**Hand-over after the visit to a pool-care retail chain**

They want a cordless robotic pool cleaner for the floors of family pools. Their customers dislike floating cables and hose-fed cleaners, and many lift the machine out alone.

- Volume: 50,000 a year. Factory cost: no more than €75, without charger.
- Pools: up to 80 m² of floor, 2 m deep, slopes up to 15° with a sharp crest where the deep end starts. It turns back at walls by itself. The owner can adapt its path to the pool's shape without tools.
- Running: 90 minutes a charge. It must not run out of the water.
- Charging: overnight, within 8 hours, from the chain's own 12.6 V, 1 A charger with a 5.5 × 2.1 mm barrel plug.
- Dirt: holds 1.5 litres of wet leaves and stops grit of 0.2 mm. When it is lifted, the water runs out and the dirt stays in. Emptied without tools.
- Lifting: by hand or with a pole's hook, through an opening of at least 80 × 25 mm. Full of water, the pull is 90 N. Dry mass at most 5.5 kg.
- Carton: 400 × 340 × 300 mm inside, in one piece.
- Environment: chlorinated or salt water, and storage in the sun. Electrical parts to IP68 at 2 m.
- Safety: a small child's finger (IEC 61032 probe 19, 5.6 mm) must not reach moving blades.

We are an appliance maker with assembly lines and test tanks. Around us are foundries, sheet-metal and tube shops, electronics assemblers, turners, moulders of plastics and rubber, platers, textile cutters, toolmakers and the usual catalogue dealers.

The designer's answer:

X is travel, Y across, Z up from the pool floor.

**What the slope and the lift ask**

1. *Climbing.* I aim for about 12 N of weight under water, an estimate to be tested. On 15° that pulls back with 12 × sin 15° = 3.1 N; with rolling, about 3.4 N. The aim for thrust is 4.4 N.

2. *Lifting.* The 90 N passes from handle to upper body to latches to tub, so with a central pull each side carries 45 N. A hook at the arch's end, 45 mm off, puts about 67 N on one side.

**Moving without grip**

3. *Jets push the robot; no wheel is driven.* On slimy tile I count on a friction of 0.3. Two driven wheels carrying half the weight W give 0.3 × 0.5 × cos 15° = 0.14 W, but the slope asks 0.26 W. More ballast doesn't help. Four driven wheels would just climb, but need gearing and more wet seals beside the suction pump. A jet uses the water that the pump moves anyway, which also serves the cost aim.

4. *Two opposed pumps, one running at a time.* One pump with a reversing valve saves a motor. Its duct, with the jet's 1,400 mm², is 42 mm across; led over the sealed unit with 2 mm walls it makes the robot 267 + 46 = 313 mm high, too much for the carton. The second pump reuses every tool of the first.

5. *Pump duty.* The guarded mouth has 1,400 mm² clear. For 4.4 N the jet needs √(4.4 / (1,000 × 0.0014)) = 1.8 m/s, or 2.5 L/s. At 0.035 bar that is 3,500 × 0.0025 = 8.8 W in the water. With a 40 % efficient impeller the shaft needs 22 W, or 0.07 N·m at 3,000 rpm. A brushed 755-frame motor gives 0.1 N·m rated and 0.35 N·m peak, so it drives the 54 mm impeller directly. The 0.03 N·m to spare must also turn two shaft seals, whose friction is to be measured.

6. *Nozzles.* Each collar turns 40° either way by hand against a greased O-ring, which sets the path. A flap hinged at the bottom sends the jet upward, pressing the robot down, and shuts when the other pump sucks. Behind it, five bars leave slots of about 5.1 mm at the mouth, too narrow for the probe, and a cross rib ties them at mid-height.

**Finding the wall**

7. *A hollow fin is both wall sensor and handle.* Bumpers at both ends would need their own guides and springs, and a handle besides. At an expected 16 m/min, drag tilts the fin up to 30°; at a wall its air lifts it, and a magnet faces a Hall sensor inside the sealed unit. Drag on some 9,700 mm² is about 0.4 N, or 0.03 N·m at the pivot, similar to the estimated righting moment. Tilt and delay need tank tests.

8. *The handle's strength.* The arch is 90 mm wide and clears the top cover by 31 mm. Each 6 mm ASA pin carries 45 N about 2.2 mm from the middle of the shell's wall: 99 N·mm on 19 mm³, 5 MPa.

**Staying on the floor**

9. *Wheels and ballast.* Four 110 mm wheels stand 250 mm apart, with acetal bushes running wet on 8 mm stainless axles. Two steel bars of 0.39 kg lie on the tub's floor. They add 2 × (0.39 − 0.054) × 9.81 = 6.6 N under water, more than half the total. Without them the jet's moment, 4.4 × 0.111 = 0.49 N·m, would face only 5.4 × 0.125 = 0.68 N·m.

10. *The crest.* Astride a 15° crest the axles ride 55 / cos 7.5° − 125 × tan 7.5° = 39 mm above it, but the tub's underside is 45 mm below them. It would ground, so two 19 mm rollers beside the brush stand 6.5 mm proud. Raising the tub instead would take the suction doors away from the dirt.

**Catching dirt and letting water go**

11. *Suction.* Two doors, 110 × 24 mm, are staggered 14 mm each way and together sweep 138 mm. A strip brush skims the floor between them and floats 1.2 mm. The inlet flaps fall shut under their own weight and keep the dirt in.

12. *Filter.* Nylon mesh with 180 µm openings lies over the tub. Fully clogged it takes 3,500 × 0.314 × 0.174 = 191 N, so seven of its ribs are 12 mm deep. Grit could pass under a bare frame, so a soft lip in a groove of the frame, 0.25 mm oversize, bears sideways on the tub's wall above the axle clips. Squeezed on the rim, it would push the top up by the latches' play and open the joint between shell and tub. Screened drains in the finger recesses let water out.

13. *Opening.* Two sprung tongues release the tub. The hook's face slopes 41°, square to the pull, so load doesn't open it; the pull is 45 / cos 41° = 60 N. Each root is 1.4 × 52.6 mm, and the pull passes 3.7 mm beside its lower end: 60 × 3.7 / 17 = 13 MPa.

**Keeping 2 m of water out**

14. *One sealed unit holds motors, battery and board.* No lead leaves it. Each shaft runs through two greased twin-lip seals; O-rings close caps and lid. Water pressure pushes the lid shut. The knob switches a reed contact by magnet, so it needs no hole. Two electrodes tell the controller whether it is in water.

15. *Battery.* The charger fixes three lithium cells in series. Two strings of 3 Ah cells give 11.1 V × 6 Ah = 66.6 Wh, or 37 W for 108 minutes.

**Materials and processes at 50,000 a year**

- ASA mouldings outside, for sun and pool water. Parts are drafted, and slides form side holes.
- Flame-retardant PC-ABS for housing and lid, glass-filled PBT for the end caps, glass-filled PP for impellers, PC for intake cages and straps.
- Acetal for bushes, rollers and inlet flaps; PP for the filter frame, moulded onto its mesh; TPE tyres moulded onto the wheels, and a TPE lip onto the filter frame.
- Headed 316 axles. Stamped galvanised motor plates and sawn, zinc-plated ballast are cheaper than stainless, and both stay dry.
- Bought: motors, battery, seals, O-rings, magnets, brush, charge socket, connectors, screws.

**Assembly**

1. Fit seals to caps and motors to plates; slide both into the housing.
2. Fit the board to the lid. Lay in the battery, plug in the leads, close the lid, leak test. Slack loops let the lid lift for service.
3. Add knob, impellers and cages.
4. Screw the top cover to the shell, pass the nozzles out from inside, strap in the unit. Screw on nozzles and clips; add fin and port cap.
5. Fit the tub with rollers, brush, ballast, flaps, drains and wheels.
6. Press in the filter, latch the top, test in a tank.

**Check against the brief**

- Carton: met, 360 × 300 × 267 mm in 400 × 340 × 300 mm.
- Mass: not shown yet; an estimated 4.6 kg of the 5.5 kg allowed, to be weighed.
- 90 minutes: to be tested. At 37 W a new pack lasts 11.1 × 6 / 37 = 1.8 h, or 108 minutes, and may lose a sixth of its capacity with age. Cells of 2.5 Ah, the same size and slightly cheaper, would last exactly 90 minutes when new, with no reserve.
- Charging: met; 6 Ah at 1 A takes 6 to 7 of the 8 hours.
- 80 m²: to be tested. 0.138 × 16 × 90 = 199 m² is 2.5 passes, but the path is unplanned.
- Slope and crest: to be tested. The thrust margin is only about 1 N, and the jet's upward deflection can take 4.4 × (1 − cos 30°) = 0.6 N of it. The narrow intake windows can take some more: they have 4 × 3.9 / (3 × 5.9) = 88 % of the area of three rows 5.9 mm wide. The fin's drag at full speed would use up the last 0.4 N, so if the measured thrust falls short, the impeller's pitch or the ballast must change.
- Turning at walls: to be tested.
- Path set without tools: met, 40° each way.
- Dirt: volume met; 290 × 193 × 49 mm under the mesh is 2.7 litres, less about 0.4 for fittings and the flaps' swing, against 1.5 litres. Grit of 0.2 mm: to be tested; the mesh has 0.18 mm openings, and the soft lip has to keep grit from passing the frame's edge. Its 0.25 mm of squeeze is less than the frame's 0.3 mm of play each way, so on one side it can stand 0.05 mm off the wall. That gap still stops 0.2 mm grit, but moulding tolerances can widen it, so the test needs frames and tubs at the limits of their size. If grit passes, the lip must reach further out, or the tub's posts and dams stand closer.
- Draining with the dirt kept in: to be tested.
- Emptying without tools: met, two latches.
- Grip opening: met with the handle upright, 90 × 31 mm against 80 × 25 mm. The charge cap's grip stands close on one side, so fingers fit better from the knob's side.
- 90 N lift: with the hook at the arch's end, pins see about 8 MPa and tongues 19 MPa, against ASA's yield of about 40 MPa; cemented seams and latches are to be tested.
- IP68 at 2 m, and no running dry: to be tested.
- Finger probe: to be tested, with the robot closed and with the top unlatched. The slots are 5.1 mm at the mouth. A push could spread their thin bars over the full 50 mm; the cross rib halves that span, which makes them 2³ = 8 times as stiff, at the cost of a little jet area. With the top unlatched the intake windows lie open. They are 3.9 mm wide inside and 3.9 + 2 × 30 × tan 0.6° = 4.5 mm at their widest, less than the probe's 5.6 mm. Three rows of 5.9 to 6.5 mm would let it through, and only the water sensor would then keep the blades still.
- Pool water and sun: to be tested, above all acetal in chlorine.
- €75: not costed; parts, tools and assembly must be priced before release. Passive wheels, shared tools for both ends and plain steel in dry places serve it.

One leak stays open: shell and tub meet without a gasket, and an estimated 350 mm² of gaps costs some suction at the doors. If the tank test finds too little there, the joint needs a gasket.

To the buyer: the finger test holds up the release, because only bars and narrow windows stand between a child's finger and the blades.

design.py (build123d, millimetres) builds the pieces and their assembly, and ends with product, the parts list, where each made piece names the folder of its shop programs. Its other words: bodies: what moves as one, the first standing still; joins: how the copies of a body hold; joints: a tree, each at 0 in the pose drawn; stops: copies that meet at the end of a range; followers: pushed along until they touch; rolls: how it runs on the floor; cables: drawn only; order: each copy with the way it comes from, and how far; show: about six seconds of the product at work; along: threaded on before the wire is fixed; limbs: a latch, tab or flap that bends as part of its piece; yearly: how many are made in a year; spec: the ratings, loads, sizes and flows of such a product; aside: pushed off its place meanwhile; drives: what moves each axis. Part 1 of 3:

FILE: design.py
"""Cordless twin-jet pool floor cleaner. X is travel, Y across, Z up."""

from bisect import bisect
from functools import cache
from itertools import accumulate
from math import asin, cos, degrees, hypot, radians, sin, tan

from build123d import *


SIDES = (1, -1)
CUT, KEEP = Mode.SUBTRACT, Mode.INTERSECT
BASE = (Align.CENTER, Align.CENTER, Align.MIN)
LEAST_DRAFT = 0.6

# Stainless tapping screws: pilot and clearance holes
PILOT_29, CLEAR_29 = 2.4, 3.2
PILOT_35, CLEAR_35 = 2.9, 3.8

# Wheels; their own z runs outward from the back of the disc
AXLE_X, AXLE_Z, AXLE_D = 125, 55, 8
WHEEL_Y, WHEEL_D, WHEEL_W = 118, 110, 32
DISC_D, DISC_T = 106.5, 2
WHEEL_RIM_R, WHEEL_WALL, TYRE_LIP_R, TYRE_LIP_T = 52.2, 2.2, 49, 2.4
SPOKES, SPOKE_W, WINDOW_R, WINDOW_BACK = 5, 9, 43, 7
HUB_FACE, HUB_SEAT, HUB_BORE, HUB_CAP_D, HUB_CAP_RING = 27, 22, 17, 18.5, 0.3
DISH_R, DISH = 11, 1 / 7
TREAD_BLOCKS, TREAD_DEPTH, TREAD_GAP, TREAD_GROOVES = 60, 1.2, 2, (9.5, 16.5, 23.5)
BUSH_D, BUSH_FLANGE_D, BUSH_FLANGE, BUSH_WAIST, BUSH_PLAY, END_PLAY = 12, 16, 1.7, 11, 0.35, 0.3
AXLE_HEAD_D, AXLE_HEAD_H, AXLE_SHANK_D, AXLE_TIP_Y = 13, 2.4, 6, 94
AXLE_HEAD_Y = WHEEL_Y + HUB_SEAT + 2 * END_PLAY
AXLE_CLIP_Y, AXLE_GROOVE_D, AXLE_GROOVE_W, AXLE_CLIP_T = 97.4, 5, 0.75, 0.7  # groove for DIN 6799 size 5

# Tub
FLOOR, RIM, TUB_WALL, TUB_DRAFT = 10, 62, 3, 1.5
FLOOR_TOP = FLOOR + TUB_WALL
TUB_X, TUB_Y, KEEL_X, KNUCKLE_Z, TUB_EDGE_R = 171, 101, 147, 52, 12
AXLE_BOSS_R, AXLE_BOSS_Y = 6, 116
GUSSET_Z = 29
DOOR_X, DOOR_Y, DOOR_W, DOOR_L = 112, 14, 24, 110
THROAT_TOP = 24
RECESS_W, RECESS_Y = 54, 92
CATCH_Z, CATCH_SLOPE, CATCH_DEPTH, CATCH_PLAY = 37, 41, 1.8, 0.75
DRAIN_W, DRAIN_Z, DRAIN_H, DRAIN_SLOTS, DRAIN_SLOT_W = 44, 21.5, 11, 7, 4.6
DRAIN_PEG_X, DRAIN_PEG_Z, DRAIN_PEG_D = 15, 32, 3
DRAIN_FLAP_T, SCREEN_T, SCREEN_BORDER, SCREEN_TOP = 1, 1.6, 3.5, 36
BRUSH_L, BRUSH_W, BRUSH_SLOT_TOP, BRUSH_PROUD = 164, 11, 18, 2
BRUSH_SCREW_Y, BRUSH_BOSS_TOP, SPINE_W, SPINE_H, TUFTS = 45, 25, 5, 5.5, 44
BRUSH_LIPS_Y, LIP_L, LIP_T, LIP_GAP, BRUSH_FLOAT = (-72, 0, 72), 10, 1.4, 3.2, 1.2
SPINE_Z = FLOOR - BRUSH_PROUD + LIP_T
ROLLER_X, ROLLER_D, ROLLER_W, ROLLER_STUB_D, ROLLER_STUB_Y, HOOD_W = 33, 19, 5, 4, 9, 30
BALLAST_X, BALLAST, BALLAST_HOLE, BALLAST_WALL = 77, (30, 140, 12), 9, 2
BALLAST_ROOM = [size + play for size, play in zip(BALLAST, (1, 1, 0.4))]
BALLAST_TOP = FLOOR_TOP + BALLAST_ROOM[2] + BALLAST_WALL
FLAP_X, FLAP_T, FLAP_STUB_D, FLAP_OPEN = 128, 2.3, 4, 70
FLAP_Z, FLAP_L = THROAT_TOP + FLAP_T, FLAP_X - DOOR_X + DOOR_W / 2 + TUB_WALL
CRADLE_Y, CRADLE_TOP, KEEPER_Y, KEEPER_W, KEEPER_T = 61, 31, 70, 10, 2.5
TUB_RIBS_X = (50, 85)

# Filter tray
TRAY_T, TRAY_BORDER, MESH_T, MESH_LAP, TRAY_LEAD = 2, 12, 0.3, 6, 1.2
TRAY_TOP = RIM + TRAY_T
TRAY_RIB_PITCH, TRAY_RIBS, TRAY_RIB_H, TRAY_LOW_RIB_H, TRAY_RIBS_Y = 32, 7, 12, 5, (-44, 0, 44)
TRAY_GROOVE_W, TRAY_GROOVE_H, TRAY_LIP_H, TRAY_LIP_FOOT, TRAY_LIP_SQUEEZE = 1.5, 1, 1.2, (1.05, 0.45), 0.25  # the lip ends above the axle clips

# Shell; the dome's rows are height, half length, half width, corner radius
SHELL_X, SHELL_Y, SHELL_R, SKIRT_Z, SHELL_WALL, SHELL_DRAFT = 176, 115, 22, 56, 2.5, 1.5
DOME = [(66, 188, 122, 22), (68, 176, 117, 24), (71, 158, 111, 30), (75, 141, 107, 37), (87, 132, 103, 41), (104, 131, 98, 43),
        (121, 130, 95, 44), (139, 127, 92, 45), (154, 119, 91, 45), (167, 107, 90, 44), (178, 93, 87, 42), (185, 78, 81, 39),
        (189.5, 61, 72, 35), (192, 46, 61, 30)]
TOP = DOME[-1][0]
ARCH_W, ARCH_TOP, ARCH_R, ARCH_LEAN = 100, 136, 36, 15
FENDER_R = 46
SKIRT_T, SKIRT_PLAY = 1.3, 0.5  # the skirt is rebated, and its shoulder lies on the tub's flange
SHELL_RIBS_Y, FENDER_RIBS_X = (-70, -35, 0, 35, 70), (103, 147)

# Side clips
CLIP_W, CLIP_BOTTOM, CLIP_BOTTOM_Y, CLIP_TOP, CLIP_T, CLIP_BACK_Y = 132, 27, 107, 66.5, 2.2, 111.8
SLIT_W, SLIT_TOP = 1.4, 57
TONGUE_T, TONGUE_ROOT, HOOK_W, CLIP_GUIDE_X, CLIP_GUIDE_PLAY, CLIP_RIB_TOP = 1.4, 8, 42, 46, 0.15, 76
ROOT_TOP, LEDGE_Z, LEDGE_T, LEDGE_W = SLIT_TOP - 3, SLIT_TOP + 1.2, 1.8, 5
CLIP_EAR_X, CLIP_SCREW, CLIP_FLANGE_Y, FLANGE_Z = 78, (72, 106), 96, TRAY_TOP - 0.08
CLIP_END_PLAY, CLIP_LEAD, CLIP_OPEN = 0.6, (3, 8), 9.5
CLIP_PILOT_L, CLIP_PILOT_POINT = 5.5, 2

# Top cover
COVER_Y, COVER_BOTTOM, COVER_GAP, COVER_T, HOOD_X, NOTCH_R = 62, 100, 0.3, 2.2, 135, 36
COVER_TOP = TOP + COVER_GAP + COVER_T
FIN_STOP_Y, FIN_STOP_X, FIN_STOP_TOP = 53, 46, 205.5
EYE_AT, EYE_W, EYE_GAP, EYE_BAR = (21, 34), 5, 2.2, 2
COVER_SCREW, COVER_BOSS_Z = (46.6, 17.5), 183
TICK_STEP = 10

# Fin, which is also the floating handle; its outline is across and up from the pivot
PIVOT_Z, PIVOT_Y, FIN_SWING = 146, 92.7, 30
FIN_T, FIN_WALL, FIN_RIB_H, FIN_HUB_R, FIN_Y0, FIN_Y1 = 11, 2.5, 1.2, 7.5, 93.2, 105
FIN_OUTLINE = [(60, 62), (77, 54), (87, 41), (91.3, 27), (91.3, 14), (FIN_Y0, 9), (FIN_Y0, 0),
               (FIN_Y1, 0), (FIN_Y1, 19), (88, 121), (70, 121), (60, 108)]
FIN_RIBS = [(57, 80, 94), (68, 49, 93), (79, 46, 91), (90, 0, 89), (101, 0, 87), (112, 68, 86)]  # height, from, to
FIN_PIN_D, FIN_JOURNAL_D, FIN_PEGS = 7, 6, ((30, 94), (72, 96))
GRIP_W, GRIP_Z, GRIP_R = 90, 80, 12  # arch for a hand or the pole's hook
FIN_MAGNET, FIN_MAGNET_AT = (8, 5), (92.8, 20)

# Pumps; their own origin is the middle of the pump axis
PUMP_Z = 111
NOZZLE_X0, NOZZLE_X1, NOZZLE_R, NOZZLE_BORE_R, NOZZLE_SWING, FLUTES = 107, 156, 35, 31.9, 40, 18
MOUTH_R, MOUTH_Y, SILL_Z, SEAT_X = 32, 21.5, -25.4, 151.5
GATE_T, GATE_Z, GATE_OPEN, GATE_PIN, GATE_PIN_Y = 2.2, -23, 60, (2, 12), 13.2
GATE_X = SEAT_X + GATE_T
GUARD_BARS, GUARD_PITCH, GUARD_T, GUARD_L, GUARD_TIE_Z = 5, 6.7, 1.7, 8, 4
MOTOR_D, MOTOR_X0, MOTOR_X1, MOTOR_PILOT, MOTOR_PCD, SHAFT_D = 42, 6, 66, 17.5, 29, 5  # 755 frame
MOTOR_TAB = (15, 8)
PLATE_R, PLATE_SEAT_R, PLATE_T, KEY_D, KEY_AT = 25.6, 26, 2, 4, 17
PLATE_RING, PLATE_RING_GAP = (46, 2.5), 2
TUBE_R, TUBE_BORE_R, TUBE_X, GLAND_R, GLAND_L = 28, 24.8, 74, 27.85, 3.4  # gland for an O-ring 52 x 2.5
LOBES, LOBE_AT, LOBE_D, LOBE_L, FLANGE_R, CAP_T = 6, 35, 7.6, 8.2, 30.3, 3.5
SHAFT_SEAL, SHAFT_SEALS, SEAL_OVERSIZE, SEAL_DRAFT = (16, 6), 2, 0.2, 0.5
CAGE_X0, CAGE_X1, CAGE_BORE_R, DUCT_X, DUCT_R = TUBE_X + CAP_T, 120, 28, 103, 31.45
CAGE_ROWS, CAGE_ROW_W, CAGE_COLUMNS = (82.7, 88.7, 94.7, 100.7), 3.9, ((1.1, 11.8), (13.8, 22.2), (24.2, 33))  # too narrow for probe 19
CAGE_PILOT_L, CAGE_KEY = 2.8, (3, 1.2)
RING_X, RING_GROOVE_R = 116.5, 30  # groove for an O-ring 60 x 2
STOP_X, STOP_SEAT_R, STOP_SCREW_L, STOP_SCREW_END = 111, 39.3, 9.5, 0.4
IMPELLER_X, IMPELLER_L, IMPELLER_R, BLADES, BLADE_PITCH, BLADE_T = 104, 12, 27, 4, 36, 2.2
M4_FLATS, M4_NUT_H, HEX_DEPTH = 7, 3.2, 3  # ISO 4032 M4
STRAP_X, STRAP_W, STRAP_T, STRAP_TOP, MOUNT_Y, CAGE_LUG_X, CAGE_LUG_T = 57, 10, 3, 19, 41, 103, 3

# Sealed housing
BOX_L, BOX_W, BOX_Y, BOX_R, BOX_WALL, BOX_RIM, BAY_FLOOR = 80, 117, -27, 12, 3, 41, -19
LID_Z, ROOF, GROOVE_TOP, LID_CORD, LID_LIP, LID_LUG_T, LID_LUG_W, LID_GUSSET_TOP = 38, 69, 43.4, 3, 2.3, 4.4, 11.6, 60
CEILING = ROOF - BOX_WALL
LID_PLACES = [(44.4, -79.5, -20), (45.5, -35, 0), (45.5, 3, 0), (26, 37, 90)]  # x, y, and the way that the lug points
LID_SCREWS = [(s * x, y) for s in SIDES for x, y, _ in LID_PLACES]
BATTERY, BATTERY_Y = (69, 38, 56), -52
PAD, PAD_R, PAD_X, PAD_SQUEEZED = (5, 20, 3), 1, 31, 2.05
BATTERY_Z = BAY_FLOOR + PAD_SQUEEZED
KNOB_AT, KNOB_R, KNOB_WELL_D, KNOB_POST_D, KNOB_TOP, KNOB_MAGNET_R, KNOB_TURN = (-13, 0), 17, 39, 6, 7, 11, 90
CLICK_Y, CLICK_T, CLICK_L, CLICK_NOSE_R, CLICK_REACH, SLOT_W = 13.25, 1.3, 8.5, 1.45, 17.75, 2
PORT_AT, PORT_D, PORT_BORE, SOCKET_HOLE = (21, 0), 21, 17, 8.2
SOCKET_NECK, SOCKET_HEAD = (9.4, 3.5), (11, 6)  # diameter, and height of its top
PORT_CAP_T, PORT_GRIP, PORT_CORD_Y = 2, (3, 15, 11), 13.5
LENS_AT, LENS_D = (21, -19), 4
ELECTRODES, ELECTRODE_L, ELECTRODE_RING, ELECTRODE_GLAND = [(13, 16), (25, 16)], 10, (4, 1), (6.4, 0.8)
LUG_T, LUG_REACH, LUG_BARREL = 0.8, 6.8, 7
WELL_TOP = COVER_TOP - PUMP_Z
BOARD_Z, BOARD_T = 58, 1.6
BOARD_OUTLINE = [(-30, -79), (30, -79), (30, -13), (8, -13), (8, 24), (-30, 24)]
BOARD_SCREWS = [(-25, -66), (25, -66), (25, -28), (-11, 4)]
PLUGS = {"battery": (-20, -24), "motor 1": (9, -24), "motor 2": (-5, -24), "charge": (1, 3), "water": (-3, 17)}
REED_AT, HALL_AT = (-23.5, -11), (0, -75)
POWER_PITCH, SIGNAL_PITCH, POWER_PIN_HOLE, POWER_PLUG_H, SIGNAL_PLUG_H = 3.96, 2.5, 1.7, 16.5, 9.8  # JST VH and XH


def lean(height, angle):
    return height * tan(radians(angle))


def both(x, y):
    """The four mirrored places of a point."""
    return [(i * x, j * y) for i in SIDES for j in SIDES]


def peg(d, start, end, draft=1.0, mode=Mode.ADD, way=(0, 0, 1)):
    """A round feature along an axis, d across at start; it narrows toward end by the draft."""
    way, length = Vector(way), abs(end - start)
    plane = Plane(way * start, z_dir=way * (1 if end > start else -1))
    shape = Solid.make_cone(d / 2, d / 2 - lean(length, draft), length, plane) if draft else Solid.make_cylinder(d / 2, length, plane)
    add(shape, mode=mode)


@cache
def tapered(length, width, r, z0, z1, draft):
    """A block, length x width at z0, that narrows toward z1 by the draft."""
    less = lean(abs(z1 - z0), draft)
    with BuildPart() as block:
        for z, inset in ((z0, 0), (z1, less)):
            with BuildSketch(Plane.XY.offset(z)):
                if r:
                    RectangleRounded(length - 2 * inset, width - 2 * inset, r - inset)
                else:
                    Rectangle(length - 2 * inset, width - 2 * inset)
        loft(ruled=True)
    return block.part


def pad(length, width, r, z0, z1, draft=1.0, mode=Mode.ADD):
    add(tapered(length, width, r, z0, z1, draft), mode=mode)


def outline(points):
    """A polygon at its own coordinates, whichever way round its corners are listed."""
    turning = sum(a[0] * b[1] - b[0] * a[1] for a, b in zip(points, points[1:] + points[:1]))
    return Polygon(*(points if turning > 0 else points[::-1]), align=None)


def mirrored(half):
    """The corners of an outline that is symmetric about its second axis."""
    return half + [(-u, v) for u, v in reversed(half) if u]


X, Y = (1, 0, 0), (0, 1, 0)
TURNS = [Rot(0, 0, 0), Rot(0, 0, 180)]


# ---------------------------------------------------------------- wheels

@cache
def wheel_window(grow=0.0):
    """One opening between two spokes, about +Y."""
    half = 180 / SPOKES
    apex = SPOKE_W / 2 / sin(radians(half))
    with BuildSketch() as window:
        outline([(0, apex), (lean(WHEEL_D, half), apex + WHEEL_D), (-lean(WHEEL_D, half), apex + WHEEL_D)])
        Circle(WINDOW_R, mode=KEEP)
        fillet([v for v in window.vertices() if abs(v.X) > 5], 4)
        fillet(window.vertices().sort_by(Axis.Y)[0], 9)
        if grow:
            offset(amount=grow)
    return window.sketch


def bush_seat(z, tight=0.0):
    """A point of the taper on which the bush is pressed into the wheel."""
    return BUSH_D / 2 + tight - lean(z, LEAST_DRAFT), z


REBATE = WHEEL_W - TYRE_LIP_T
RIM_PROFILE = [(WHEEL_RIM_R, DISC_T), (WHEEL_RIM_R - lean(REBATE, LEAST_DRAFT), REBATE), (TYRE_LIP_R, REBATE), (TYRE_LIP_R - 0.1, WHEEL_W)]
RIM_BORE = [(WHEEL_RIM_R - WHEEL_WALL, DISC_T), (WHEEL_RIM_R - WHEEL_WALL - 0.3, REBATE - WHEEL_WALL)]


def make_wheel():
    front = WHEEL_W
    with BuildPart() as room:
        with BuildSketch(Plane.XZ):
            outline([(8.3, DISC_T), *RIM_BORE, (TYRE_LIP_R - WHEEL_WALL, REBATE - WHEEL_WALL),
                     (WINDOW_R, front - WHEEL_WALL - 0.5), (15, HUB_FACE - WHEEL_WALL), (10.8, HUB_FACE - WHEEL_WALL), (10.6, HUB_SEAT - 2), (8.6, HUB_SEAT - 3)])
        revolve(axis=Axis.Z)
        with BuildSketch(Plane.XY.offset(front)):
            with PolarLocations(0, SPOKES):
                add(wheel_window(1.9))
        extrude(amount=WINDOW_BACK - front, taper=1, mode=CUT)
    # Bevel round a window, on the slope of the dished face
    with BuildPart() as bevel:
        dish = Plane((0, 0, HUB_FACE - DISH * DISH_R), x_dir=X, z_dir=(0, -DISH, 1))
        for height, grow in ((-1.4, -0.3), (1.2, 1.9)):
            with BuildSketch(dish.offset(height)):
                add(wheel_window(grow))
        loft(ruled=True)
    with BuildPart() as wheel:
        with BuildSketch(Plane.XZ):
            outline([(BUSH_D / 2 + 0.4, DISC_T), *RIM_PROFILE,
                     (DISH_R + (front - HUB_FACE) / DISH, front), (DISH_R, HUB_FACE), (HUB_BORE / 2 + 0.4, HUB_FACE), (HUB_BORE / 2, HUB_FACE - 0.4),
                     (HUB_BORE / 2 - lean(HUB_FACE - HUB_SEAT, LEAST_DRAFT), HUB_SEAT), bush_seat(HUB_SEAT), bush_seat(DISC_T + 0.4)])
        revolve(axis=Axis.Z)
        add(room.part, mode=CUT)
        with BuildSketch(Plane.XY.offset(front + 1)):
            with PolarLocations(0, SPOKES):
                add(wheel_window())
        extrude(amount=WINDOW_BACK - front - 2, taper=1, mode=CUT)
        with PolarLocations(0, SPOKES):
            add(bevel.part, mode=CUT)
    return wheel.part


def make_tyre():  # moulded onto the rim
    r = WHEEL_D / 2
    with BuildPart() as tyre:
        with BuildSketch(Plane.XZ):
            outline([*RIM_PROFILE, (r - 2, WHEEL_W), (r - 0.6, WHEEL_W - 1), (r, WHEEL_W - 3), (r, DISC_T + 2.5), (r - 0.8, DISC_T)])
            with Locations(*[(r, z) for z in TREAD_GROOVES]):
                Rectangle(2 * TREAD_DEPTH, 1.4, mode=CUT)
        revolve(axis=Axis.Z)
        # Shoulder blocks, and the two middle rows half a pitch on
        for z0, z1, start in ((0, TREAD_GROOVES[0], 0), (TREAD_GROOVES[0], TREAD_GROOVES[-1], 180 / TREAD_BLOCKS), (TREAD_GROOVES[-1], WHEEL_W + 1, 0)):
            with Locations((0, 0, z0)), PolarLocations(r + 0.1, TREAD_BLOCKS, start):
                Box(2 * TREAD_DEPTH, TREAD_GAP, z1 - z0, align=BASE, mode=CUT)
    return tyre.part


def make_wheel_disc():
    spigot = WHEEL_RIM_R - WHEEL_WALL - 0.1
    with BuildPart() as disc:
        with BuildSketch(Plane.XZ):
            outline([(BUSH_D / 2 + 0.15, 0), (DISC_D / 2 - 0.8, 0), (DISC_D / 2, 0.8), (DISC_D / 2, DISC_T), (spigot, DISC_T), (spigot - 0.05, DISC_T + 2),
                     (spigot - 0.5, DISC_T + 2.5), (spigot - 1.3, DISC_T + 2.5), (spigot - 1.4, DISC_T), (BUSH_D / 2 + 0.15, DISC_T)])
        revolve(axis=Axis.Z)
    return disc.part


def make_wheel_bush():  # its flange and the axle's head shut the wheel in, so the taper bears no pull
    bore, end = (AXLE_D + BUSH_PLAY) / 2, HUB_SEAT + END_PLAY
    mouth_r = bore + lean(end + BUSH_FLANGE - BUSH_WAIST, LEAST_DRAFT)
    with BuildPart() as bush:
        with BuildSketch(Plane.XZ):
            outline([(mouth_r, -BUSH_FLANGE), (BUSH_FLANGE_D / 2, -BUSH_FLANGE), (BUSH_FLANGE_D / 2, 0), bush_seat(0, 0.04), bush_seat(end - 0.6, 0.04), bush_seat(end, -0.3),
                     (mouth_r + 0.3, end), (mouth_r, end - 0.3), (bore, BUSH_WAIST)])
        revolve(axis=Axis.Z)
    return bush.part


def make_hub_cap():  # a soft plug with two barbed rings; a fingernail lifts it out
    r = HUB_BORE / 2 - 0.05
    ring = r + HUB_CAP_RING
    with BuildPart() as cap:
        with BuildSketch(Plane.XZ):
            with BuildLine():
                Polyline((0, 0.3), (r - 1.3, 0), (r - 1.25, -4), (r - 0.4, -4), (ring, -2.8), (r, -2.5), (ring, -1.3), (r, -1), (r, 0),
                         (HUB_CAP_D / 2, 0), (HUB_CAP_D / 2, 0.9))
                TangentArc((0, 2), (HUB_CAP_D / 2, 0.9), tangent=(1, 0))
                Line((0, 2), (0, 0.3))
            make_face()
        revolve(axis=Axis.Z)
    return cap.part


AXLE_SHOULDER, AXLE_GROOVE, AXLE_TIP = (y - AXLE_HEAD_Y for y in (AXLE_BOSS_Y, AXLE_CLIP_Y, AXLE_TIP_Y))
AXLE_PROFILE = [(0, AXLE_TIP), (AXLE_SHANK_D / 2 - 0.6, AXLE_TIP), (AXLE_SHANK_D / 2, AXLE_TIP + 0.6), (AXLE_SHANK_D / 2, AXLE_SHOULDER), (AXLE_D / 2, AXLE_SHOULDER),
                (AXLE_D / 2, 0), (AXLE_HEAD_D / 2, 0), (AXLE_HEAD_D / 2, AXLE_HEAD_H - 0.5), (AXLE_HEAD_D / 2 - 0.5, AXLE_HEAD_H), (0, AXLE_HEAD_H)]


def make_axle():  # its shoulder stops on the tub's boss and sets the wheel's end play
    with BuildPart() as axle:
        with BuildSketch(Plane.XZ):
            outline(AXLE_PROFILE)
            with Locations((AXLE_SHANK_D / 2, AXLE_GROOVE - AXLE_GROOVE_W / 2)):
                Rectangle(AXLE_SHANK_D - AXLE_GROOVE_D, AXLE_GROOVE_W, mode=CUT)
        revolve(axis=Axis.Z)
    return axle.part


# ---------------------------------------------------------------- tub

@cache
def tub_body(inset=0.0):
    """The tub's outer form, or what lies inset behind it; it runs on above the rim."""
    top = RIM + 30
    with BuildPart() as body:
        with BuildSketch(Plane.XZ) as side:
            outline(mirrored([(KEEL_X, FLOOR), (TUB_X - lean(RIM - KNUCKLE_Z, TUB_DRAFT), KNUCKLE_Z), (TUB_X + lean(top - RIM, TUB_DRAFT), top)]))
            fillet(side.vertices().group_by(Axis.Y)[1], 18)
            fillet(side.vertices().group_by(Axis.Y)[0], 30)
            if inset:
                offset(amount=-inset, kind=Kind.INTERSECTION)
        extrude(amount=2 * TUB_Y, both=True)
        with BuildSketch(Plane.YZ):
            outline(mirrored([(TUB_Y - inset + lean(z - RIM, TUB_DRAFT), z) for z in (0, top + 5)]))
        extrude(amount=2 * TUB_X, both=True, mode=KEEP)
        flanks = body.faces().sort_by(Axis.Y)
        fillet([e for f in (flanks[0], flanks[-1]) for e in f.edges() if e.center().Z < top - inset - 1], TUB_EDGE_R - inset)
    return body.part


DOORS = [(s * DOOR_X, s * DOOR_Y) for s in SIDES]
ROLLERS, BALLASTS = ([(s * x, 0) for s in SIDES] for x in (ROLLER_X, BALLAST_X))
BRUSH_SCREWS = [(0, s * BRUSH_SCREW_Y) for s in SIDES]


CATCH_Y = TUB_Y + lean(CATCH_Z - RIM, TUB_DRAFT)
HOOK_Y = CATCH_Y - CATCH_DEPTH
RECESS_BACK = Location(Plane.XZ.offset(-RECESS_Y)) * Rot(-LEAST_DRAFT, 0, 0)


def catch_face(y, below=0.0):
    """A point of the tub's catch, or so far below it. It rises inward, square to the pull of the clip's tongue."""
    return y, CATCH_Z + lean(CATCH_Y - y, CATCH_SLOPE) - below


@cache
def tub_side_holes():
    """What is cored from the +Y side: two axle holes, and the drain's grille, which backs its screen."""
    with BuildPart() as holes:
        with Locations(*[(s * AXLE_X, 0, AXLE_Z) for s in SIDES]):
            peg(AXLE_SHANK_D - 0.08, TUB_Y - TUB_WALL - 1, AXLE_BOSS_Y, 0, way=Y)
            peg(AXLE_SHANK_D + 0.5, AXLE_BOSS_Y, AXLE_BOSS_Y - 1, 25, way=Y)
        with Locations(Plane.XZ.offset(-RECESS_Y) * Pos(0, DRAIN_Z)), GridLocations((DRAIN_W - DRAIN_SLOT_W) / (DRAIN_SLOTS - 1), 0, DRAIN_SLOTS, 1):
            pad(DRAIN_SLOT_W, DRAIN_H, 0, -1, TUB_WALL + 0.5, 2)
        with Locations(*[(s * DRAIN_PEG_X, 0, DRAIN_PEG_Z) for s in SIDES]):
            peg(DRAIN_PEG_D, RECESS_Y + 1, RECESS_Y - TUB_WALL - 0.5, 0, way=Y)
    return holes.part


def make_tub():
    skirt, roof = SKIRT_T + SKIRT_PLAY, catch_face(HOOK_Y - 1)
    cradles, keepers = ([(i * FLAP_X, i * DOOR_Y + j * y) for i in SIDES for j in SIDES] for y in (CRADLE_Y, KEEPER_Y))
    with BuildPart() as room:
        add(tub_body(TUB_WALL))
        with BuildPart(mode=CUT):
            with Locations(*[(0, s * (RECESS_Y - TUB_WALL + 15), 0) for s in SIDES]):
                pad(RECESS_W + 2 * TUB_WALL, 30, 4, FLOOR, roof[1] + TUB_WALL, LEAST_DRAFT)
            # Fences that keep the foot of each drain screen against the wall
            with Locations(*both(DRAIN_PEG_X + 2, RECESS_Y - TUB_WALL - SCREEN_T - 1.1)):
                pad(8, 1.8, 0, FLOOR_TOP, FLOOR_TOP + 2.5, 2)
            with Locations(*[place for x in TUB_RIBS_X for place in both(x, TUB_Y - TUB_WALL)]):
                pad(2.2, 12, 0, FLOOR, KNUCKLE_Z, LEAST_DRAFT)
            # Throats, and the cradles and keeper bosses of their flaps
            with Locations(*DOORS):
                pad(DOOR_W + 2 * TUB_WALL, DOOR_L + 2 * TUB_WALL, 7, FLOOR, THROAT_TOP, 2)
            with Locations(*cradles):
                pad(12, 3.2, 0, FLOOR_TOP - 1, CRADLE_TOP, LEAST_DRAFT)
            with Locations(*keepers):
                peg(6.6, FLOOR_TOP - 1, CRADLE_TOP, LEAST_DRAFT)
            # Brush channel, rims for the roller hoods, posts and fences for the ballast
            pad(BRUSH_W + 2 * TUB_WALL, BRUSH_L + 2 * TUB_WALL, 4, FLOOR, BRUSH_SLOT_TOP + TUB_WALL)
            with Locations(*BRUSH_SCREWS):
                peg(12.6, BRUSH_SLOT_TOP, BRUSH_BOSS_TOP + 2.5)
            with Locations(*ROLLERS):
                pad(HOOD_W + 4, HOOD_W + 4, 6, FLOOR_TOP, FLOOR_TOP + 1.2, 5)
                pad(HOOD_W + 0.3, HOOD_W + 0.3, 4.1, FLOOR_TOP, FLOOR_TOP + 1.2, -5, CUT)
            with Locations(*BALLASTS):
                peg(8, FLOOR_TOP, FLOOR_TOP + BALLAST_ROOM[2])
                with Locations(*both(BALLAST[0] / 4, BALLAST[1] / 2 + BALLAST_WALL + 1.6)):
                    pad(9, 1.8, 0, FLOOR_TOP, FLOOR_TOP + 5, 2)
    with BuildPart() as gusset:
        pad(2.6, 2 * AXLE_BOSS_Y, 0, AXLE_Z - 4, GUSSET_Z - 1, LEAST_DRAFT)
        with BuildSketch(Plane.YZ):
            outline(mirrored([(TUB_Y - 2, GUSSET_Z), (AXLE_BOSS_Y - 2, AXLE_Z - 4)]))
        extrude(amount=5, both=True, mode=KEEP)
    # Ribs under the flange, where the shell's ribs stand on it
    with BuildPart() as bracket:
        pad(2, 2 * SHELL_Y, 0, RIM - 1, RIM - 14, LEAST_DRAFT)
        with BuildSketch(Plane.YZ):
            outline(mirrored([(TUB_Y - 1, RIM - 13), (CLIP_BACK_Y, RIM - SHELL_WALL), (CLIP_BACK_Y, RIM - 1)]))
        extrude(amount=5, both=True, mode=KEEP)
    # Finger recess; its roof is the clip's catch
    with BuildPart() as recess:
        with Locations((0, RECESS_Y + 10)):
            pad(RECESS_W + 0.6, 20, 1, 0, KNUCKLE_Z, LEAST_DRAFT)
        with BuildSketch(Plane.YZ):
            outline([(RECESS_Y - 1, 0), (RECESS_Y - 1, roof[1]), roof, catch_face(TUB_Y + 1), (TUB_Y + 1, 0)])
        extrude(amount=RECESS_W, both=True, mode=KEEP)
    with BuildPart() as tub:
        add(tub_body())
        split(bisect_by=Plane.XY.offset(RIM), keep=Keep.BOTTOM)
        # Flange on which the shell's shoulder lies; its gaps guide the side clips, and dams close the room under their ears
        with BuildSketch(Plane.XY.offset(RIM)):
            RectangleRounded(2 * (SHELL_X - skirt), 2 * (SHELL_Y - skirt), SHELL_R - skirt)
            Rectangle(CLIP_W + 2 * CLIP_END_PLAY, 2 * SHELL_Y, mode=CUT)
        extrude(amount=-SHELL_WALL)
        with Locations(*both(CLIP_W / 2 + CLIP_END_PLAY + 0.9, (TUB_Y + 0.3 + CLIP_BACK_Y) / 2)):
            pad(1.8, CLIP_BACK_Y - TUB_Y - 0.3, 0, RIM, FLANGE_Z - 0.15, 2)
        # Posts that centre the filter tray lengthwise, as the dams do across
        with Locations(*both(TUB_X + 1, 17)):
            pad(1.4, 12, 0, RIM, FLANGE_Z - 0.15, 2)
        with Locations(*both(*CLIP_SCREW)):
            peg(6.6, RIM, RIM - 0.9, 10, CUT)
        # Axle bosses on their gussets
        with BuildSketch(Plane.XZ):
            with Locations(*[(s * AXLE_X, AXLE_Z) for s in SIDES]):
                Circle(AXLE_BOSS_R - 0.1)
                outline(mirrored([(AXLE_BOSS_R - 0.12, -0.5), (AXLE_BOSS_R + 0.1, RIM - AXLE_Z)]))
        extrude(amount=AXLE_BOSS_Y, both=True)
        with Locations(*[(s * AXLE_X, 0) for s in SIDES]):
            add(gusset.part)
        with Locations(*[(s * x, 0) for s in SIDES for x in FENDER_RIBS_X]):
            add(bracket.part)
        add(room.part, mode=CUT)
        for cutter in (recess.part, tub_side_holes()):
            add(cutter, mode=CUT)
            mirror(cutter, about=Plane.XZ, mode=CUT)
        with BuildPart(mode=CUT):
            # Suction doors
            with Locations(*DOORS):
                pad(DOOR_W, DOOR_L, 4, FLOOR, THROAT_TOP, 2)
                pad(DOOR_W + 2, DOOR_L + 2, 5, FLOOR, FLOOR + 1.5, 40)
            with Locations(*cradles):
                pad(FLAP_STUB_D + 0.46, 4, 0, FLAP_Z - 0.2, CRADLE_TOP, -2)
                with Locations((0, 0, FLAP_Z)):
                    peg(FLAP_STUB_D + 0.5, -1.9, 1.9, 0, way=Y)
            with Locations(*keepers):
                peg(PILOT_29 + 0.05, CRADLE_TOP, FLOOR_TOP, LEAST_DRAFT)
            pad(BRUSH_W, BRUSH_L, 1.2, FLOOR, BRUSH_SLOT_TOP)
            with Locations(*BRUSH_SCREWS):
                peg(7.4, BRUSH_SLOT_TOP, BRUSH_BOSS_TOP)
                peg(CLEAR_29, BRUSH_BOSS_TOP, BRUSH_BOSS_TOP + 3, 0)
            # Cross-shaped seats of the guard rollers
            with Locations(*ROLLERS):
                pad(ROLLER_D + 4, ROLLER_W + 1.4, 1, FLOOR, FLOOR_TOP, 0)
                with Locations(*[(0, s * (ROLLER_STUB_Y + 0.5)) for s in SIDES]):
                    pad(6.4, 5, 1, FLOOR, FLOOR_TOP, 0)
                with Locations((0, 0, FLOOR_TOP)):
                    peg(ROLLER_STUB_D + 0.4, -ROLLER_STUB_Y, ROLLER_STUB_Y, 0, way=Y)
            with Locations(*BALLASTS):
                peg(PILOT_35, FLOOR_TOP + BALLAST_ROOM[2], FLOOR_TOP, LEAST_DRAFT)
    return tub.part


def make_guard_roller():
    r, w, stub = ROLLER_D / 2, ROLLER_W / 2, ROLLER_STUB_D / 2
    half = [(0, ROLLER_STUB_Y), (stub - 0.5, ROLLER_STUB_Y), (stub - 0.1, ROLLER_STUB_Y - 0.4), (stub, 1.2), (r - 2.6, 1.2), (r - 2.4, w), (r - 0.8, w), (r, 0.8)]
    with BuildPart() as roller:
        with BuildSketch(Plane.XZ):
            outline(half + [(u, -v) for u, v in reversed(half)])
        revolve(axis=Axis.Z)
    return roller.part


def make_roller_hood():
    r, w, wall = ROLLER_D / 2 + 1.5, ROLLER_W / 2 + 0.8, 2
    with BuildPart() as hood:
        pad(HOOD_W, HOOD_W, 4, 0, wall, 0)
        for grow, mode in ((wall, Mode.ADD), (0, CUT)):
            with BuildPart(mode=mode):
                peg(2 * (r + grow), -8, 8, 0, way=Y)
                pad(2 * HOOD_W, 2 * (w + grow), 0, 0, 15, 2, KEEP)
            with BuildPart(mode=mode):
                peg(ROLLER_STUB_D + 0.4 + 2 * grow, -13, 13, 0, way=Y)
                pad(HOOD_W, 2 * (ROLLER_STUB_Y + 0.5 + grow), 0, 0, 6, 2, KEEP)
    return hood.part


def brush_slot(mode=Mode.ADD):
    pad(SPINE_W + 0.4, BRUSH_L + 1, 0, FLOOR - BRUSH_PROUD, SPINE_Z + SPINE_H + BRUSH_FLOAT, LEAST_DRAFT, mode)


def lip_windows(mode=Mode.ADD):
    """The openings over the lips of the brush holder."""
    with Locations(*[(0, y) for y in BRUSH_LIPS_Y]):
        pad(SPINE_W + 0.5, LIP_L + 0.6, 0, SPINE_Z, BRUSH_SLOT_TOP + 1, -3, mode)


def make_brush_holder():  # the brush slides in on three pairs of lips, and the tub's channel closes both ends
    bottom = FLOOR - BRUSH_PROUD
    with BuildPart() as holder:
        pad(BRUSH_W - 0.3, BRUSH_L - 0.4, 1.2, bottom, BRUSH_SLOT_TOP - 0.2)
        brush_slot(CUT)
        with Locations(*[(s * (LIP_GAP / 2 + 1), y) for s in SIDES for y in BRUSH_LIPS_Y]):
            pad(2, LIP_L, 0, SPINE_Z, bottom, 2)
        lip_windows(CUT)
        with Locations(*BRUSH_SCREWS):
            peg(6.9, BRUSH_SLOT_TOP - 0.2, BRUSH_BOSS_TOP)
            peg(PILOT_29, BRUSH_BOSS_TOP, BRUSH_SLOT_TOP - 1.2, LEAST_DRAFT, CUT)
    return holder.part


def make_strip_brush():  # trimmed to skim the floor; it rises in its holder over a bump, so the wheels bear the robot
    length = BRUSH_L - 1
    with BuildPart() as brush:
        pad(SPINE_W, length, 0, SPINE_Z, SPINE_Z + SPINE_H, 0)
        with GridLocations(0, length / TUFTS, 1, TUFTS):
            peg(3.3, 0.1, SPINE_Z, 2)
    return brush.part


def make_inlet_flap():  # its origin is on the hinge, and it reaches toward -X
    length, half = FLAP_L, DOOR_L / 2 + 2.2
    with BuildPart() as flap:
        with Locations((-length / 2, 0)):
            pad(length, 2 * half, 0, 0, -FLAP_T, 0)
            with Locations((0, 0), (1.5 - length / 2, 0)):
                pad(1.6, 2 * half - 1.5, 0, 0, 1.5, 5)
            with GridLocations(0, (2 * half - 3) / 4, 1, 5):
                pad(length - 1.5, 1.6, 0, 0, 1.5, 5)
        peg(FLAP_STUB_D, -CRADLE_Y - 3, CRADLE_Y + 3, 0, way=Y)
        for s in SIDES:
            peg(FLAP_STUB_D + 2.4, s * (half + 0.8), s * (CRADLE_Y - 1.9), 0, way=Y)
        # Tails that meet the throat when the flap is open
        with Locations(*[Location((0, s * DOOR_L / 3, 0), (0, 90 - FLAP_OPEN, 0)) for s in SIDES]):
            Box(7, 14, 2.6, align=(Align.MIN, Align.CENTER, Align.CENTER))
    return flap.part


def make_flap_keeper():  # its origin is under the screw
    reach = KEEPER_Y - CRADLE_Y
    with BuildPart() as keeper:
        with Locations((0, 1.2 - reach / 2)):
            pad(KEEPER_W, reach + 6.6, 2, 0, KEEPER_T, 2)
        with Locations((0, -reach)):
            pad(FLAP_STUB_D + 0.5, 3, 0, 0, FLAP_Z + FLAP_STUB_D / 2 + 0.3 - CRADLE_TOP, 2)
        peg(CLEAR_29, 0, KEEPER_T, 0, CUT)
    return keeper.part


SCREEN_Z = TUB_WALL + lean(FLOOR, LEAST_DRAFT)
DRAIN_PEGS = [(s * DRAIN_PEG_X, DRAIN_PEG_Z) for s in SIDES]
DRAIN_MESH = (DRAIN_W + 4, DRAIN_H + 3.6, 1)


def make_drain_flap():  # its pegs also hold the screen; its own z points into the tub
    foot, barb = FLOOR + 2.5, SCREEN_Z + SCREEN_T
    with BuildPart() as flap:
        with Locations((0, (foot + SCREEN_TOP) / 2)):
            pad(DRAIN_W + 2 * SCREEN_BORDER, SCREEN_TOP - foot, 2, 0, -DRAIN_FLAP_T, 0)
        with Locations(*DRAIN_PEGS):
            peg(DRAIN_PEG_D - 0.1, 0, barb, 0)
            peg(DRAIN_PEG_D + 1.1, barb, barb + 3.2, 18)
    return flap.part


def make_drain_screen():  # moulded onto its mesh; the dirt stays in the tub while the water runs out
    foot = FLOOR_TOP + 0.05
    with BuildPart() as screen:
        with Locations((0, (foot + SCREEN_TOP) / 2 - DRAIN_Z)):
            pad(DRAIN_W + 2 * SCREEN_BORDER, SCREEN_TOP - foot, 0.8, 0, SCREEN_T)
        pad(DRAIN_W, DRAIN_H, 1, 0, SCREEN_T, -2, CUT)
        pad(*DRAIN_MESH, 0, MESH_T, 0, CUT)
        with Locations((0, -DRAIN_Z)), Locations(*DRAIN_PEGS):
            peg(DRAIN_PEG_D, 0, SCREEN_T, 0, CUT)
    return screen.part


def make_drain_mesh():
    with BuildPart() as mesh:
        with BuildSketch():
            RectangleRounded(*DRAIN_MESH)
        extrude(amount=MESH_T)
    return mesh.part


def make_ballast():
    with BuildPart() as bar:
        Box(*BALLAST, align=BASE)
        peg(BALLAST_HOLE, 0, BALLAST[2], 0, CUT)
    return bar.part


def make_ballast_cover():  # sealed to the tub's floor and to its post, so that the steel stays dry
    width, length, height = BALLAST_ROOM
    with BuildPart() as cover:
        pad(width + 2 * BALLAST_WALL, length + 2 * BALLAST_WALL, BALLAST_WALL + 0.5, 0, height + BALLAST_WALL)
        chamfer(cover.edges().group_by(Axis.Z)[-1], 0.8)
        pad(width, length, 0.5, 0, height, mode=CUT)
        peg(CLEAR_35, height, height + BALLAST_WALL, 0, CUT)
    return cover.part


MESH = (2 * (TUB_X - TRAY_BORDER + MESH_LAP - 2), 2 * (TUB_Y - TRAY_BORDER + MESH_LAP - 2), 8)


def tray_seat(out):
    """Length, width and corner radius of the tub's inner wall at the rim, or of a line so far outside it."""
    return 2 * (TUB_X - TUB_WALL + out), 2 * (TUB_Y - TUB_WALL + out), TUB_EDGE_R - TUB_WALL + out


def make_filter_frame():
    open_x, open_y = TUB_X - TRAY_BORDER - 2, TUB_Y - TRAY_BORDER - 2
    with BuildPart() as frame:
        pad(2 * TUB_X, 2 * TUB_Y, TUB_EDGE_R, 0, TRAY_T, 0)
        pad(2 * open_x, 2 * open_y, 6, 0, TRAY_T, 0, CUT)
        # Lead-in for the hooks of the side clips
        with BuildSketch(Plane.YZ):
            for s in SIDES:
                outline([(s * (TUB_Y - TRAY_LEAD), TRAY_T), (s * TUB_Y, TRAY_T), (s * TUB_Y, TRAY_T - TRAY_LEAD)])
        extrude(amount=CLIP_W / 2, both=True, mode=CUT)
        # Deep ribs bear the pump's suction on a clogged mesh; the low ones pass under the nozzles
        with GridLocations(TRAY_RIB_PITCH, 0, TRAY_RIBS, 1):
            pad(2.4, 2 * open_y + 12, 0, 0, TRAY_RIB_H)
        with GridLocations((TRAY_RIBS + 1) * TRAY_RIB_PITCH, 0, 2, 1):
            pad(2.4, 2 * open_y + 6, 0, 0, TRAY_LOW_RIB_H, 2)
        with Locations(*[(0, y) for y in TRAY_RIBS_Y]):
            pad(2 * open_x + 2, 2.4, 0, 0, TRAY_LOW_RIB_H, 2)
        # Ribs that lead it into the tub, behind the soft lip
        with Locations(*[(0, s * (TUB_Y - TUB_WALL - 2.6)) for s in SIDES]):
            pad(2 * AXLE_X - 30, 2, 0, 0, -6, 3)
        with Locations(*[(s * (TUB_X - TUB_WALL - 2.6), 0) for s in SIDES]):
            pad(2, 2 * open_y - 20, 0, 0, -4, 4)
        pad(*MESH, 0, MESH_T, 0, CUT)
        # Groove for the foot of the soft lip
        with BuildPart(mode=CUT):
            pad(*tray_seat(0), 0, TRAY_GROOVE_H, 2)
            pad(*tray_seat(-TRAY_GROOVE_W), 0, TRAY_GROOVE_H, -2, CUT)
    return frame.part


def make_filter_lip():  # moulded into the frame's groove; its crest bears on the tub's wall, and its thin foot bends
    inner, outer = TRAY_LIP_FOOT
    crest = -0.5
    with BuildPart() as lip:
        pad(*tray_seat(-outer), TRAY_GROOVE_H, crest + 0.2, 0)
        pad(*tray_seat(TRAY_LIP_SQUEEZE), crest, 0, 57)
        pad(*tray_seat(TRAY_LIP_SQUEEZE), crest, -TRAY_LIP_H, 43)
        pad(*tray_seat(-inner), TRAY_GROOVE_H, -TRAY_LIP_H, 0, CUT)
    return lip.part


def make_filter_mesh():
    with BuildPart() as mesh:
        with BuildSketch():
            RectangleRounded(*MESH)
        extrude(amount=MESH_T)
    return mesh.part


# ---------------------------------------------------------------- shell

@cache
def dome_rows(count=21):
    """The dome's rows with their corners smoothed, at even steps along its profile, each with its slopes."""
    rows = DOME
    for _ in range(4):
        rows = [rows[0], *(tuple(p + (q - p) * t for p, q in zip(a, b)) for a, b in zip(rows, rows[1:]) for t in (0.25, 0.75)), rows[-1]]
    run = [0, *accumulate(hypot(b[0] - a[0], b[1] - a[1]) for a, b in zip(rows, rows[1:]))]
    even = []
    for k in range(count):
        s = run[-1] * k / (count - 1)
        i = min(bisect(run, s), len(rows) - 1)
        step = [q - p for p, q in zip(rows[i - 1], rows[i])]
        even.append(([p + d * (s - run[i - 1]) / (run[i] - run[i - 1]) for p, d in zip(rows[i - 1], step)], step))
    return even


@cache
def dome(out=0.0):
    """The dome, or the surface that lies so far outside it."""
    with BuildPart() as body:
        for (z, a, b, r), (dz, da, db, _) in dome_rows():
            up, grow_a = -out * da / hypot(dz, da), out * dz / hypot(dz, da)
            grow_b = (out * hypot(dz, db) + up * db) / dz
            with BuildSketch(Plane.XY.offset(z + (out if z > TOP - 0.01 else up))):
                RectangleRounded(2 * (a + grow_a), 2 * (b + grow_b), r + (grow_a + grow_b) / 2)
        loft()
    return body.part


@cache
def shell_body(inset=0.0):
    """Dome, wheel arches and side arches inside the drafted skirt, or the room inset behind them."""
    r, arch_y = FENDER_R - inset, SHELL_Y - 1.2 - inset
    with BuildPart() as fender:
        with BuildSketch():
            with BuildLine():
                Polyline((r - 34, 66), (0, 66), (0, SHELL_Y + 2), (r - 7, SHELL_Y + 2))
                ThreePointArc((r - 7, SHELL_Y + 2), (r - 1.7, SHELL_Y - 3), (r, SHELL_Y - 10))
                TangentArc((r, SHELL_Y - 10), (r - 34, 66), tangent=(0, -1))
            make_face()
        revolve(axis=Axis.Y)
    with BuildPart() as arch:
        with BuildSketch(Plane.XZ) as front:
            outline(mirrored([(ARCH_W / 2 + 2 - inset, SKIRT_Z), (ARCH_W / 2 - 3 - inset, ARCH_TOP - inset)]))
            fillet(front.vertices().group_by(Axis.Y)[-1], ARCH_R - inset)
        extrude(amount=SHELL_X, both=True)
        with BuildSketch(Plane.YZ):
            outline(mirrored([(arch_y, SKIRT_Z), (arch_y, CLIP_TOP + 2), (arch_y - lean(TOP - CLIP_TOP - 2, ARCH_LEAN), TOP)]))
        extrude(amount=SHELL_X, both=True, mode=KEEP)
    with BuildPart() as body:
        add(dome(-inset))
        pad(2 * SHELL_X + 10, 2 * SHELL_Y + 4, 0, SKIRT_Z - 5, DOME[0][0] + 0.5 - inset, 0)
        add(arch.part)
        with Locations(*[Location((i * AXLE_X, 0, AXLE_Z), (0, 0, turn)) for i in SIDES for turn in (0, 180)]):
            add(fender.part)
        pad(2 * (SHELL_X - inset), 2 * (SHELL_Y - inset), SHELL_R - inset, SKIRT_Z, TOP + 5, SHELL_DRAFT, KEEP)
    return body.part


TOP_HOLES = [(KNOB_AT, KNOB_WELL_D + 0.1), (PORT_AT, PORT_D + 0.1), (LENS_AT, LENS_D + 0.6)]


def top_openings(under):
    """Adds the cutters for the knob's well, the charge port and the lens, with a lead-in from that face."""
    for at, d in TOP_HOLES:
        with Locations(at):
            peg(d, TOP - 5, TOP + 5, 0)
            peg(d + 2, under - 0.2, under + 1.2, 40)


MOUNTS = [(both(STRAP_X, MOUNT_Y), PUMP_Z + STRAP_TOP), (both(CAGE_LUG_X, MOUNT_Y), PUMP_Z + CAGE_LUG_T / 2)]
MOUNT_GRIP, NOZZLE_HOLE, NOZZLE_HOLE_X = 12, 2 * NOZZLE_R + 0.1, 146


def skirt_notches():
    """Adds the cutters for the side clips and the axle bosses."""
    with Locations(*[(0, s * (CLIP_BACK_Y + 4)) for s in SIDES]):
        pad(CLIP_W + 2 * CLIP_END_PLAY, 10, 0, SKIRT_Z, CLIP_TOP)
    with Locations(*both(AXLE_X, SHELL_Y)):
        pad(2 * AXLE_BOSS_R + 7, 14, 0, SKIRT_Z, RIM + 0.1, 25)


def nozzle_hole(side):
    with Locations((0, 0, PUMP_Z)):
        peg(NOZZLE_HOLE, side * (CAGE_X1 - 5), side * NOZZLE_HOLE_X, -LEAST_DRAFT, way=X)


def make_shell():
    over = TOP + 2
    with BuildPart() as saddle:
        pad(1.8, 2 * MOUNT_Y - 6, 0, PUMP_Z + STRAP_TOP + 2, over, -LEAST_DRAFT)
        with Locations((0, 0, PUMP_Z)):
            peg(2 * TUBE_R, -5, 5, 0, CUT, X)
    with BuildPart() as room:
        add(shell_body(SHELL_WALL))
        # Posts and saddles for the pump unit, cups for the cover, bosses for the clips, ribs that bear on tray and tub
        with BuildPart(mode=CUT):
            for places, z in MOUNTS:
                with Locations(*places):
                    peg(9, z, over, -LEAST_DRAFT)
            with Locations(*[(s * STRAP_X, 0) for s in SIDES]):
                add(saddle.part)
            with Locations(*both(*COVER_SCREW)):
                peg(11.4, COVER_BOSS_Z - SHELL_WALL, over, -2)
            with Locations(*both(*CLIP_SCREW)):
                peg(6.2, CLIP_TOP, PUMP_Z, -1)
            with Locations(*[(s * (TUB_X - 1), y) for s in SIDES for y in SHELL_RIBS_Y]):
                pad(20, 1.5, 0, TRAY_TOP, TRAY_TOP + 15, -1)
            with Locations(*[place for x in FENDER_RIBS_X for place in both(x, TUB_Y + 10)]):
                pad(1.3, 16, 0, RIM, PUMP_Z, -LEAST_DRAFT)
    with BuildPart() as shell:
        add(shell_body())
        # Pads round the fin's pivots
        with BuildPart():
            with BuildSketch(Plane.XZ):
                with Locations((0, PIVOT_Z)):
                    Circle(FIN_HUB_R - 0.5)
                    outline(mirrored([(FIN_HUB_R, -13), (FIN_HUB_R - 0.52, 0.3)]))
            extrude(amount=SHELL_Y, both=True)
            pad(30, 2 * PIVOT_Y + 0.2, 0, PIVOT_Z - 13, PIVOT_Z + 10, LEAST_DRAFT, KEEP)
        add(room.part, mode=CUT)
        pad(2 * (SHELL_X - SKIRT_T), 2 * (SHELL_Y - SKIRT_T), SHELL_R - SKIRT_T, SKIRT_Z, RIM, SHELL_DRAFT, CUT)
        with BuildPart(mode=CUT):
            with Locations((0, 0, PIVOT_Z)):
                peg(FIN_JOURNAL_D + 0.4, -SHELL_Y, SHELL_Y, 0, way=Y)
            for s in SIDES:
                nozzle_hole(s)
            skirt_notches()
            for places, z in MOUNTS:
                with Locations(*places):
                    peg(5, z + MOUNT_GRIP, over, -LEAST_DRAFT)
                    peg(PILOT_35, z, z + MOUNT_GRIP, LEAST_DRAFT)
            with Locations(*both(*COVER_SCREW)):
                peg(7.2, COVER_BOSS_Z, over, -2)
                peg(CLEAR_29, COVER_BOSS_Z - 3, COVER_BOSS_Z, 0)
            # The clip screws' pilots are pointed like the screws, so that the dome keeps its skin over them
            with Locations(*[(*at, CLIP_TOP + CLIP_PILOT_L) for at in both(*CLIP_SCREW)]):
                peg(PILOT_29, -CLIP_PILOT_L, 0, LEAST_DRAFT)
                peg(PILOT_29 - 2 * lean(CLIP_PILOT_L, LEAST_DRAFT), 0, CLIP_PILOT_POINT, 20)
            top_openings(TOP - SHELL_WALL)
    return shell.part


@cache
def nozzle_arch(grow=0.0):
    """The notch of the cover round a nozzle, its legs splayed for draft."""
    with BuildSketch() as shape:
        with Locations((0, PUMP_Z)):
            Circle(NOTCH_R + grow)
        outline(mirrored([(NOTCH_R + grow + 0.5, COVER_BOTTOM - 1), (NOTCH_R + grow - 0.02, PUMP_Z + 1)]))
    return shape.sketch


def eye_window():
    """Adds the cutter that opens the cover under the bar of its eye."""
    with Locations(EYE_AT):
        pad(EYE_W, 3.6, 0, TOP - 1, COVER_TOP + EYE_GAP, LEAST_DRAFT)

def make_top_cover():
    slope = lambda z: lean(z - PIVOT_Z, FIN_SWING) + (FIN_T / 2 + FIN_RIB_H) / cos(radians(FIN_SWING))
    with BuildPart() as hood:
        with BuildSketch(Plane.YZ):
            add(nozzle_arch(COVER_T))
        extrude(amount=SHELL_X, both=True)
        pad(2 * HOOD_X, 2 * SHELL_Y, 0, COVER_BOTTOM - 1, TOP, 1, KEEP)
        # Angle scale of the nozzle
        ticks = [(s * HOOD_X, (NOTCH_R + COVER_T) * sin(radians(a)), PUMP_Z + (NOTCH_R + COVER_T) * cos(radians(a)) - 0.6)
                 for s in SIDES for a in range(-NOZZLE_SWING, NOZZLE_SWING + 1, TICK_STEP)]
        with Locations(*ticks):
            Box(20, 1, 3, align=BASE, mode=CUT)
    # Ribs that stop the fin on each side of its arch
    foot = TOP - 5
    with BuildPart() as stops:
        with Locations(*[(FIN_STOP_X - 5, s * FIN_STOP_Y) for s in SIDES]):
            pad(30, 2.4, 0, foot, FIN_STOP_TOP, LEAST_DRAFT)
        with BuildSketch(Plane.XZ):
            outline([(slope(foot), foot), (slope(FIN_STOP_TOP), FIN_STOP_TOP), (FIN_STOP_X, FIN_STOP_TOP), (FIN_STOP_X + 8, foot)])
        extrude(amount=COVER_Y, both=True, mode=KEEP)
    with BuildPart() as room:
        add(dome(COVER_GAP))
        with Locations(*both(*COVER_SCREW)):
            peg(6.6, COVER_BOSS_Z, TOP + 2, -1, CUT)
    with BuildPart() as cover:
        add(dome(COVER_GAP + COVER_T))
        add(hood.part)
        add(stops.part)
        mirror(stops.part, about=Plane.YZ)
        # Eye for the cord of the port cap
        with Locations(EYE_AT):
            pad(EYE_W + 4.4, 3, 0, COVER_TOP - 1, COVER_TOP + EYE_GAP + EYE_BAR)
        add(room.part, mode=CUT)
        with BuildSketch(Plane.YZ):
            outline(mirrored([(COVER_Y, COVER_BOTTOM), (COVER_Y - 4, TOP + 20)]))
            add(nozzle_arch(), mode=CUT)
        extrude(amount=SHELL_X, both=True, mode=KEEP)
        with BuildPart(mode=CUT):
            eye_window()
            with Locations(*both(*COVER_SCREW)):
                peg(PILOT_29, COVER_BOSS_Z, COVER_BOSS_Z + 8.5, LEAST_DRAFT)
            top_openings(TOP + COVER_GAP)
    return cover.part


CLIP_SLANT = (SHELL_Y - CLIP_BOTTOM_Y) / (SKIRT_Z - CLIP_BOTTOM)


def clip_face(z, depth=CLIP_T):
    """A point so far behind the slanted face of a side clip."""
    return CLIP_BOTTOM_Y - depth * hypot(1, CLIP_SLANT) + CLIP_SLANT * (z - CLIP_BOTTOM), z


def clip_taper(y):
    return lean(CLIP_SCREW[1] + 3.2 - y, LEAST_DRAFT)


def clip_top(y):
    """A point of the top of a side clip, which falls outward for draft."""
    return y, CLIP_TOP + lean(CLIP_SCREW[1] - 3.1 - y, LEAST_DRAFT)


CLIP_KNEE = (CLIP_BACK_Y, CLIP_BOTTOM + (CLIP_BACK_Y - clip_face(CLIP_BOTTOM)[0]) / CLIP_SLANT)
HOOK_VALLEY = catch_face(CATCH_Y + 1, CATCH_PLAY)


@cache
def hook_throat():
    """The groove behind the hook's face, from the middle toward +X; it widens for draft."""
    with BuildPart() as throat:
        with BuildSketch(Plane.YZ):
            outline([HOOK_VALLEY, clip_face(HOOK_VALLEY[1] + 0.5, CLIP_T + 1.8), clip_face(CATCH_Z + 2, CLIP_T + 1.8), (CLIP_FLANGE_Y, SKIRT_Z),
                     catch_face(CLIP_FLANGE_Y, CATCH_PLAY)])
        extrude(amount=CLIP_EAR_X + 20, taper=-LEAST_DRAFT)
    return throat.part
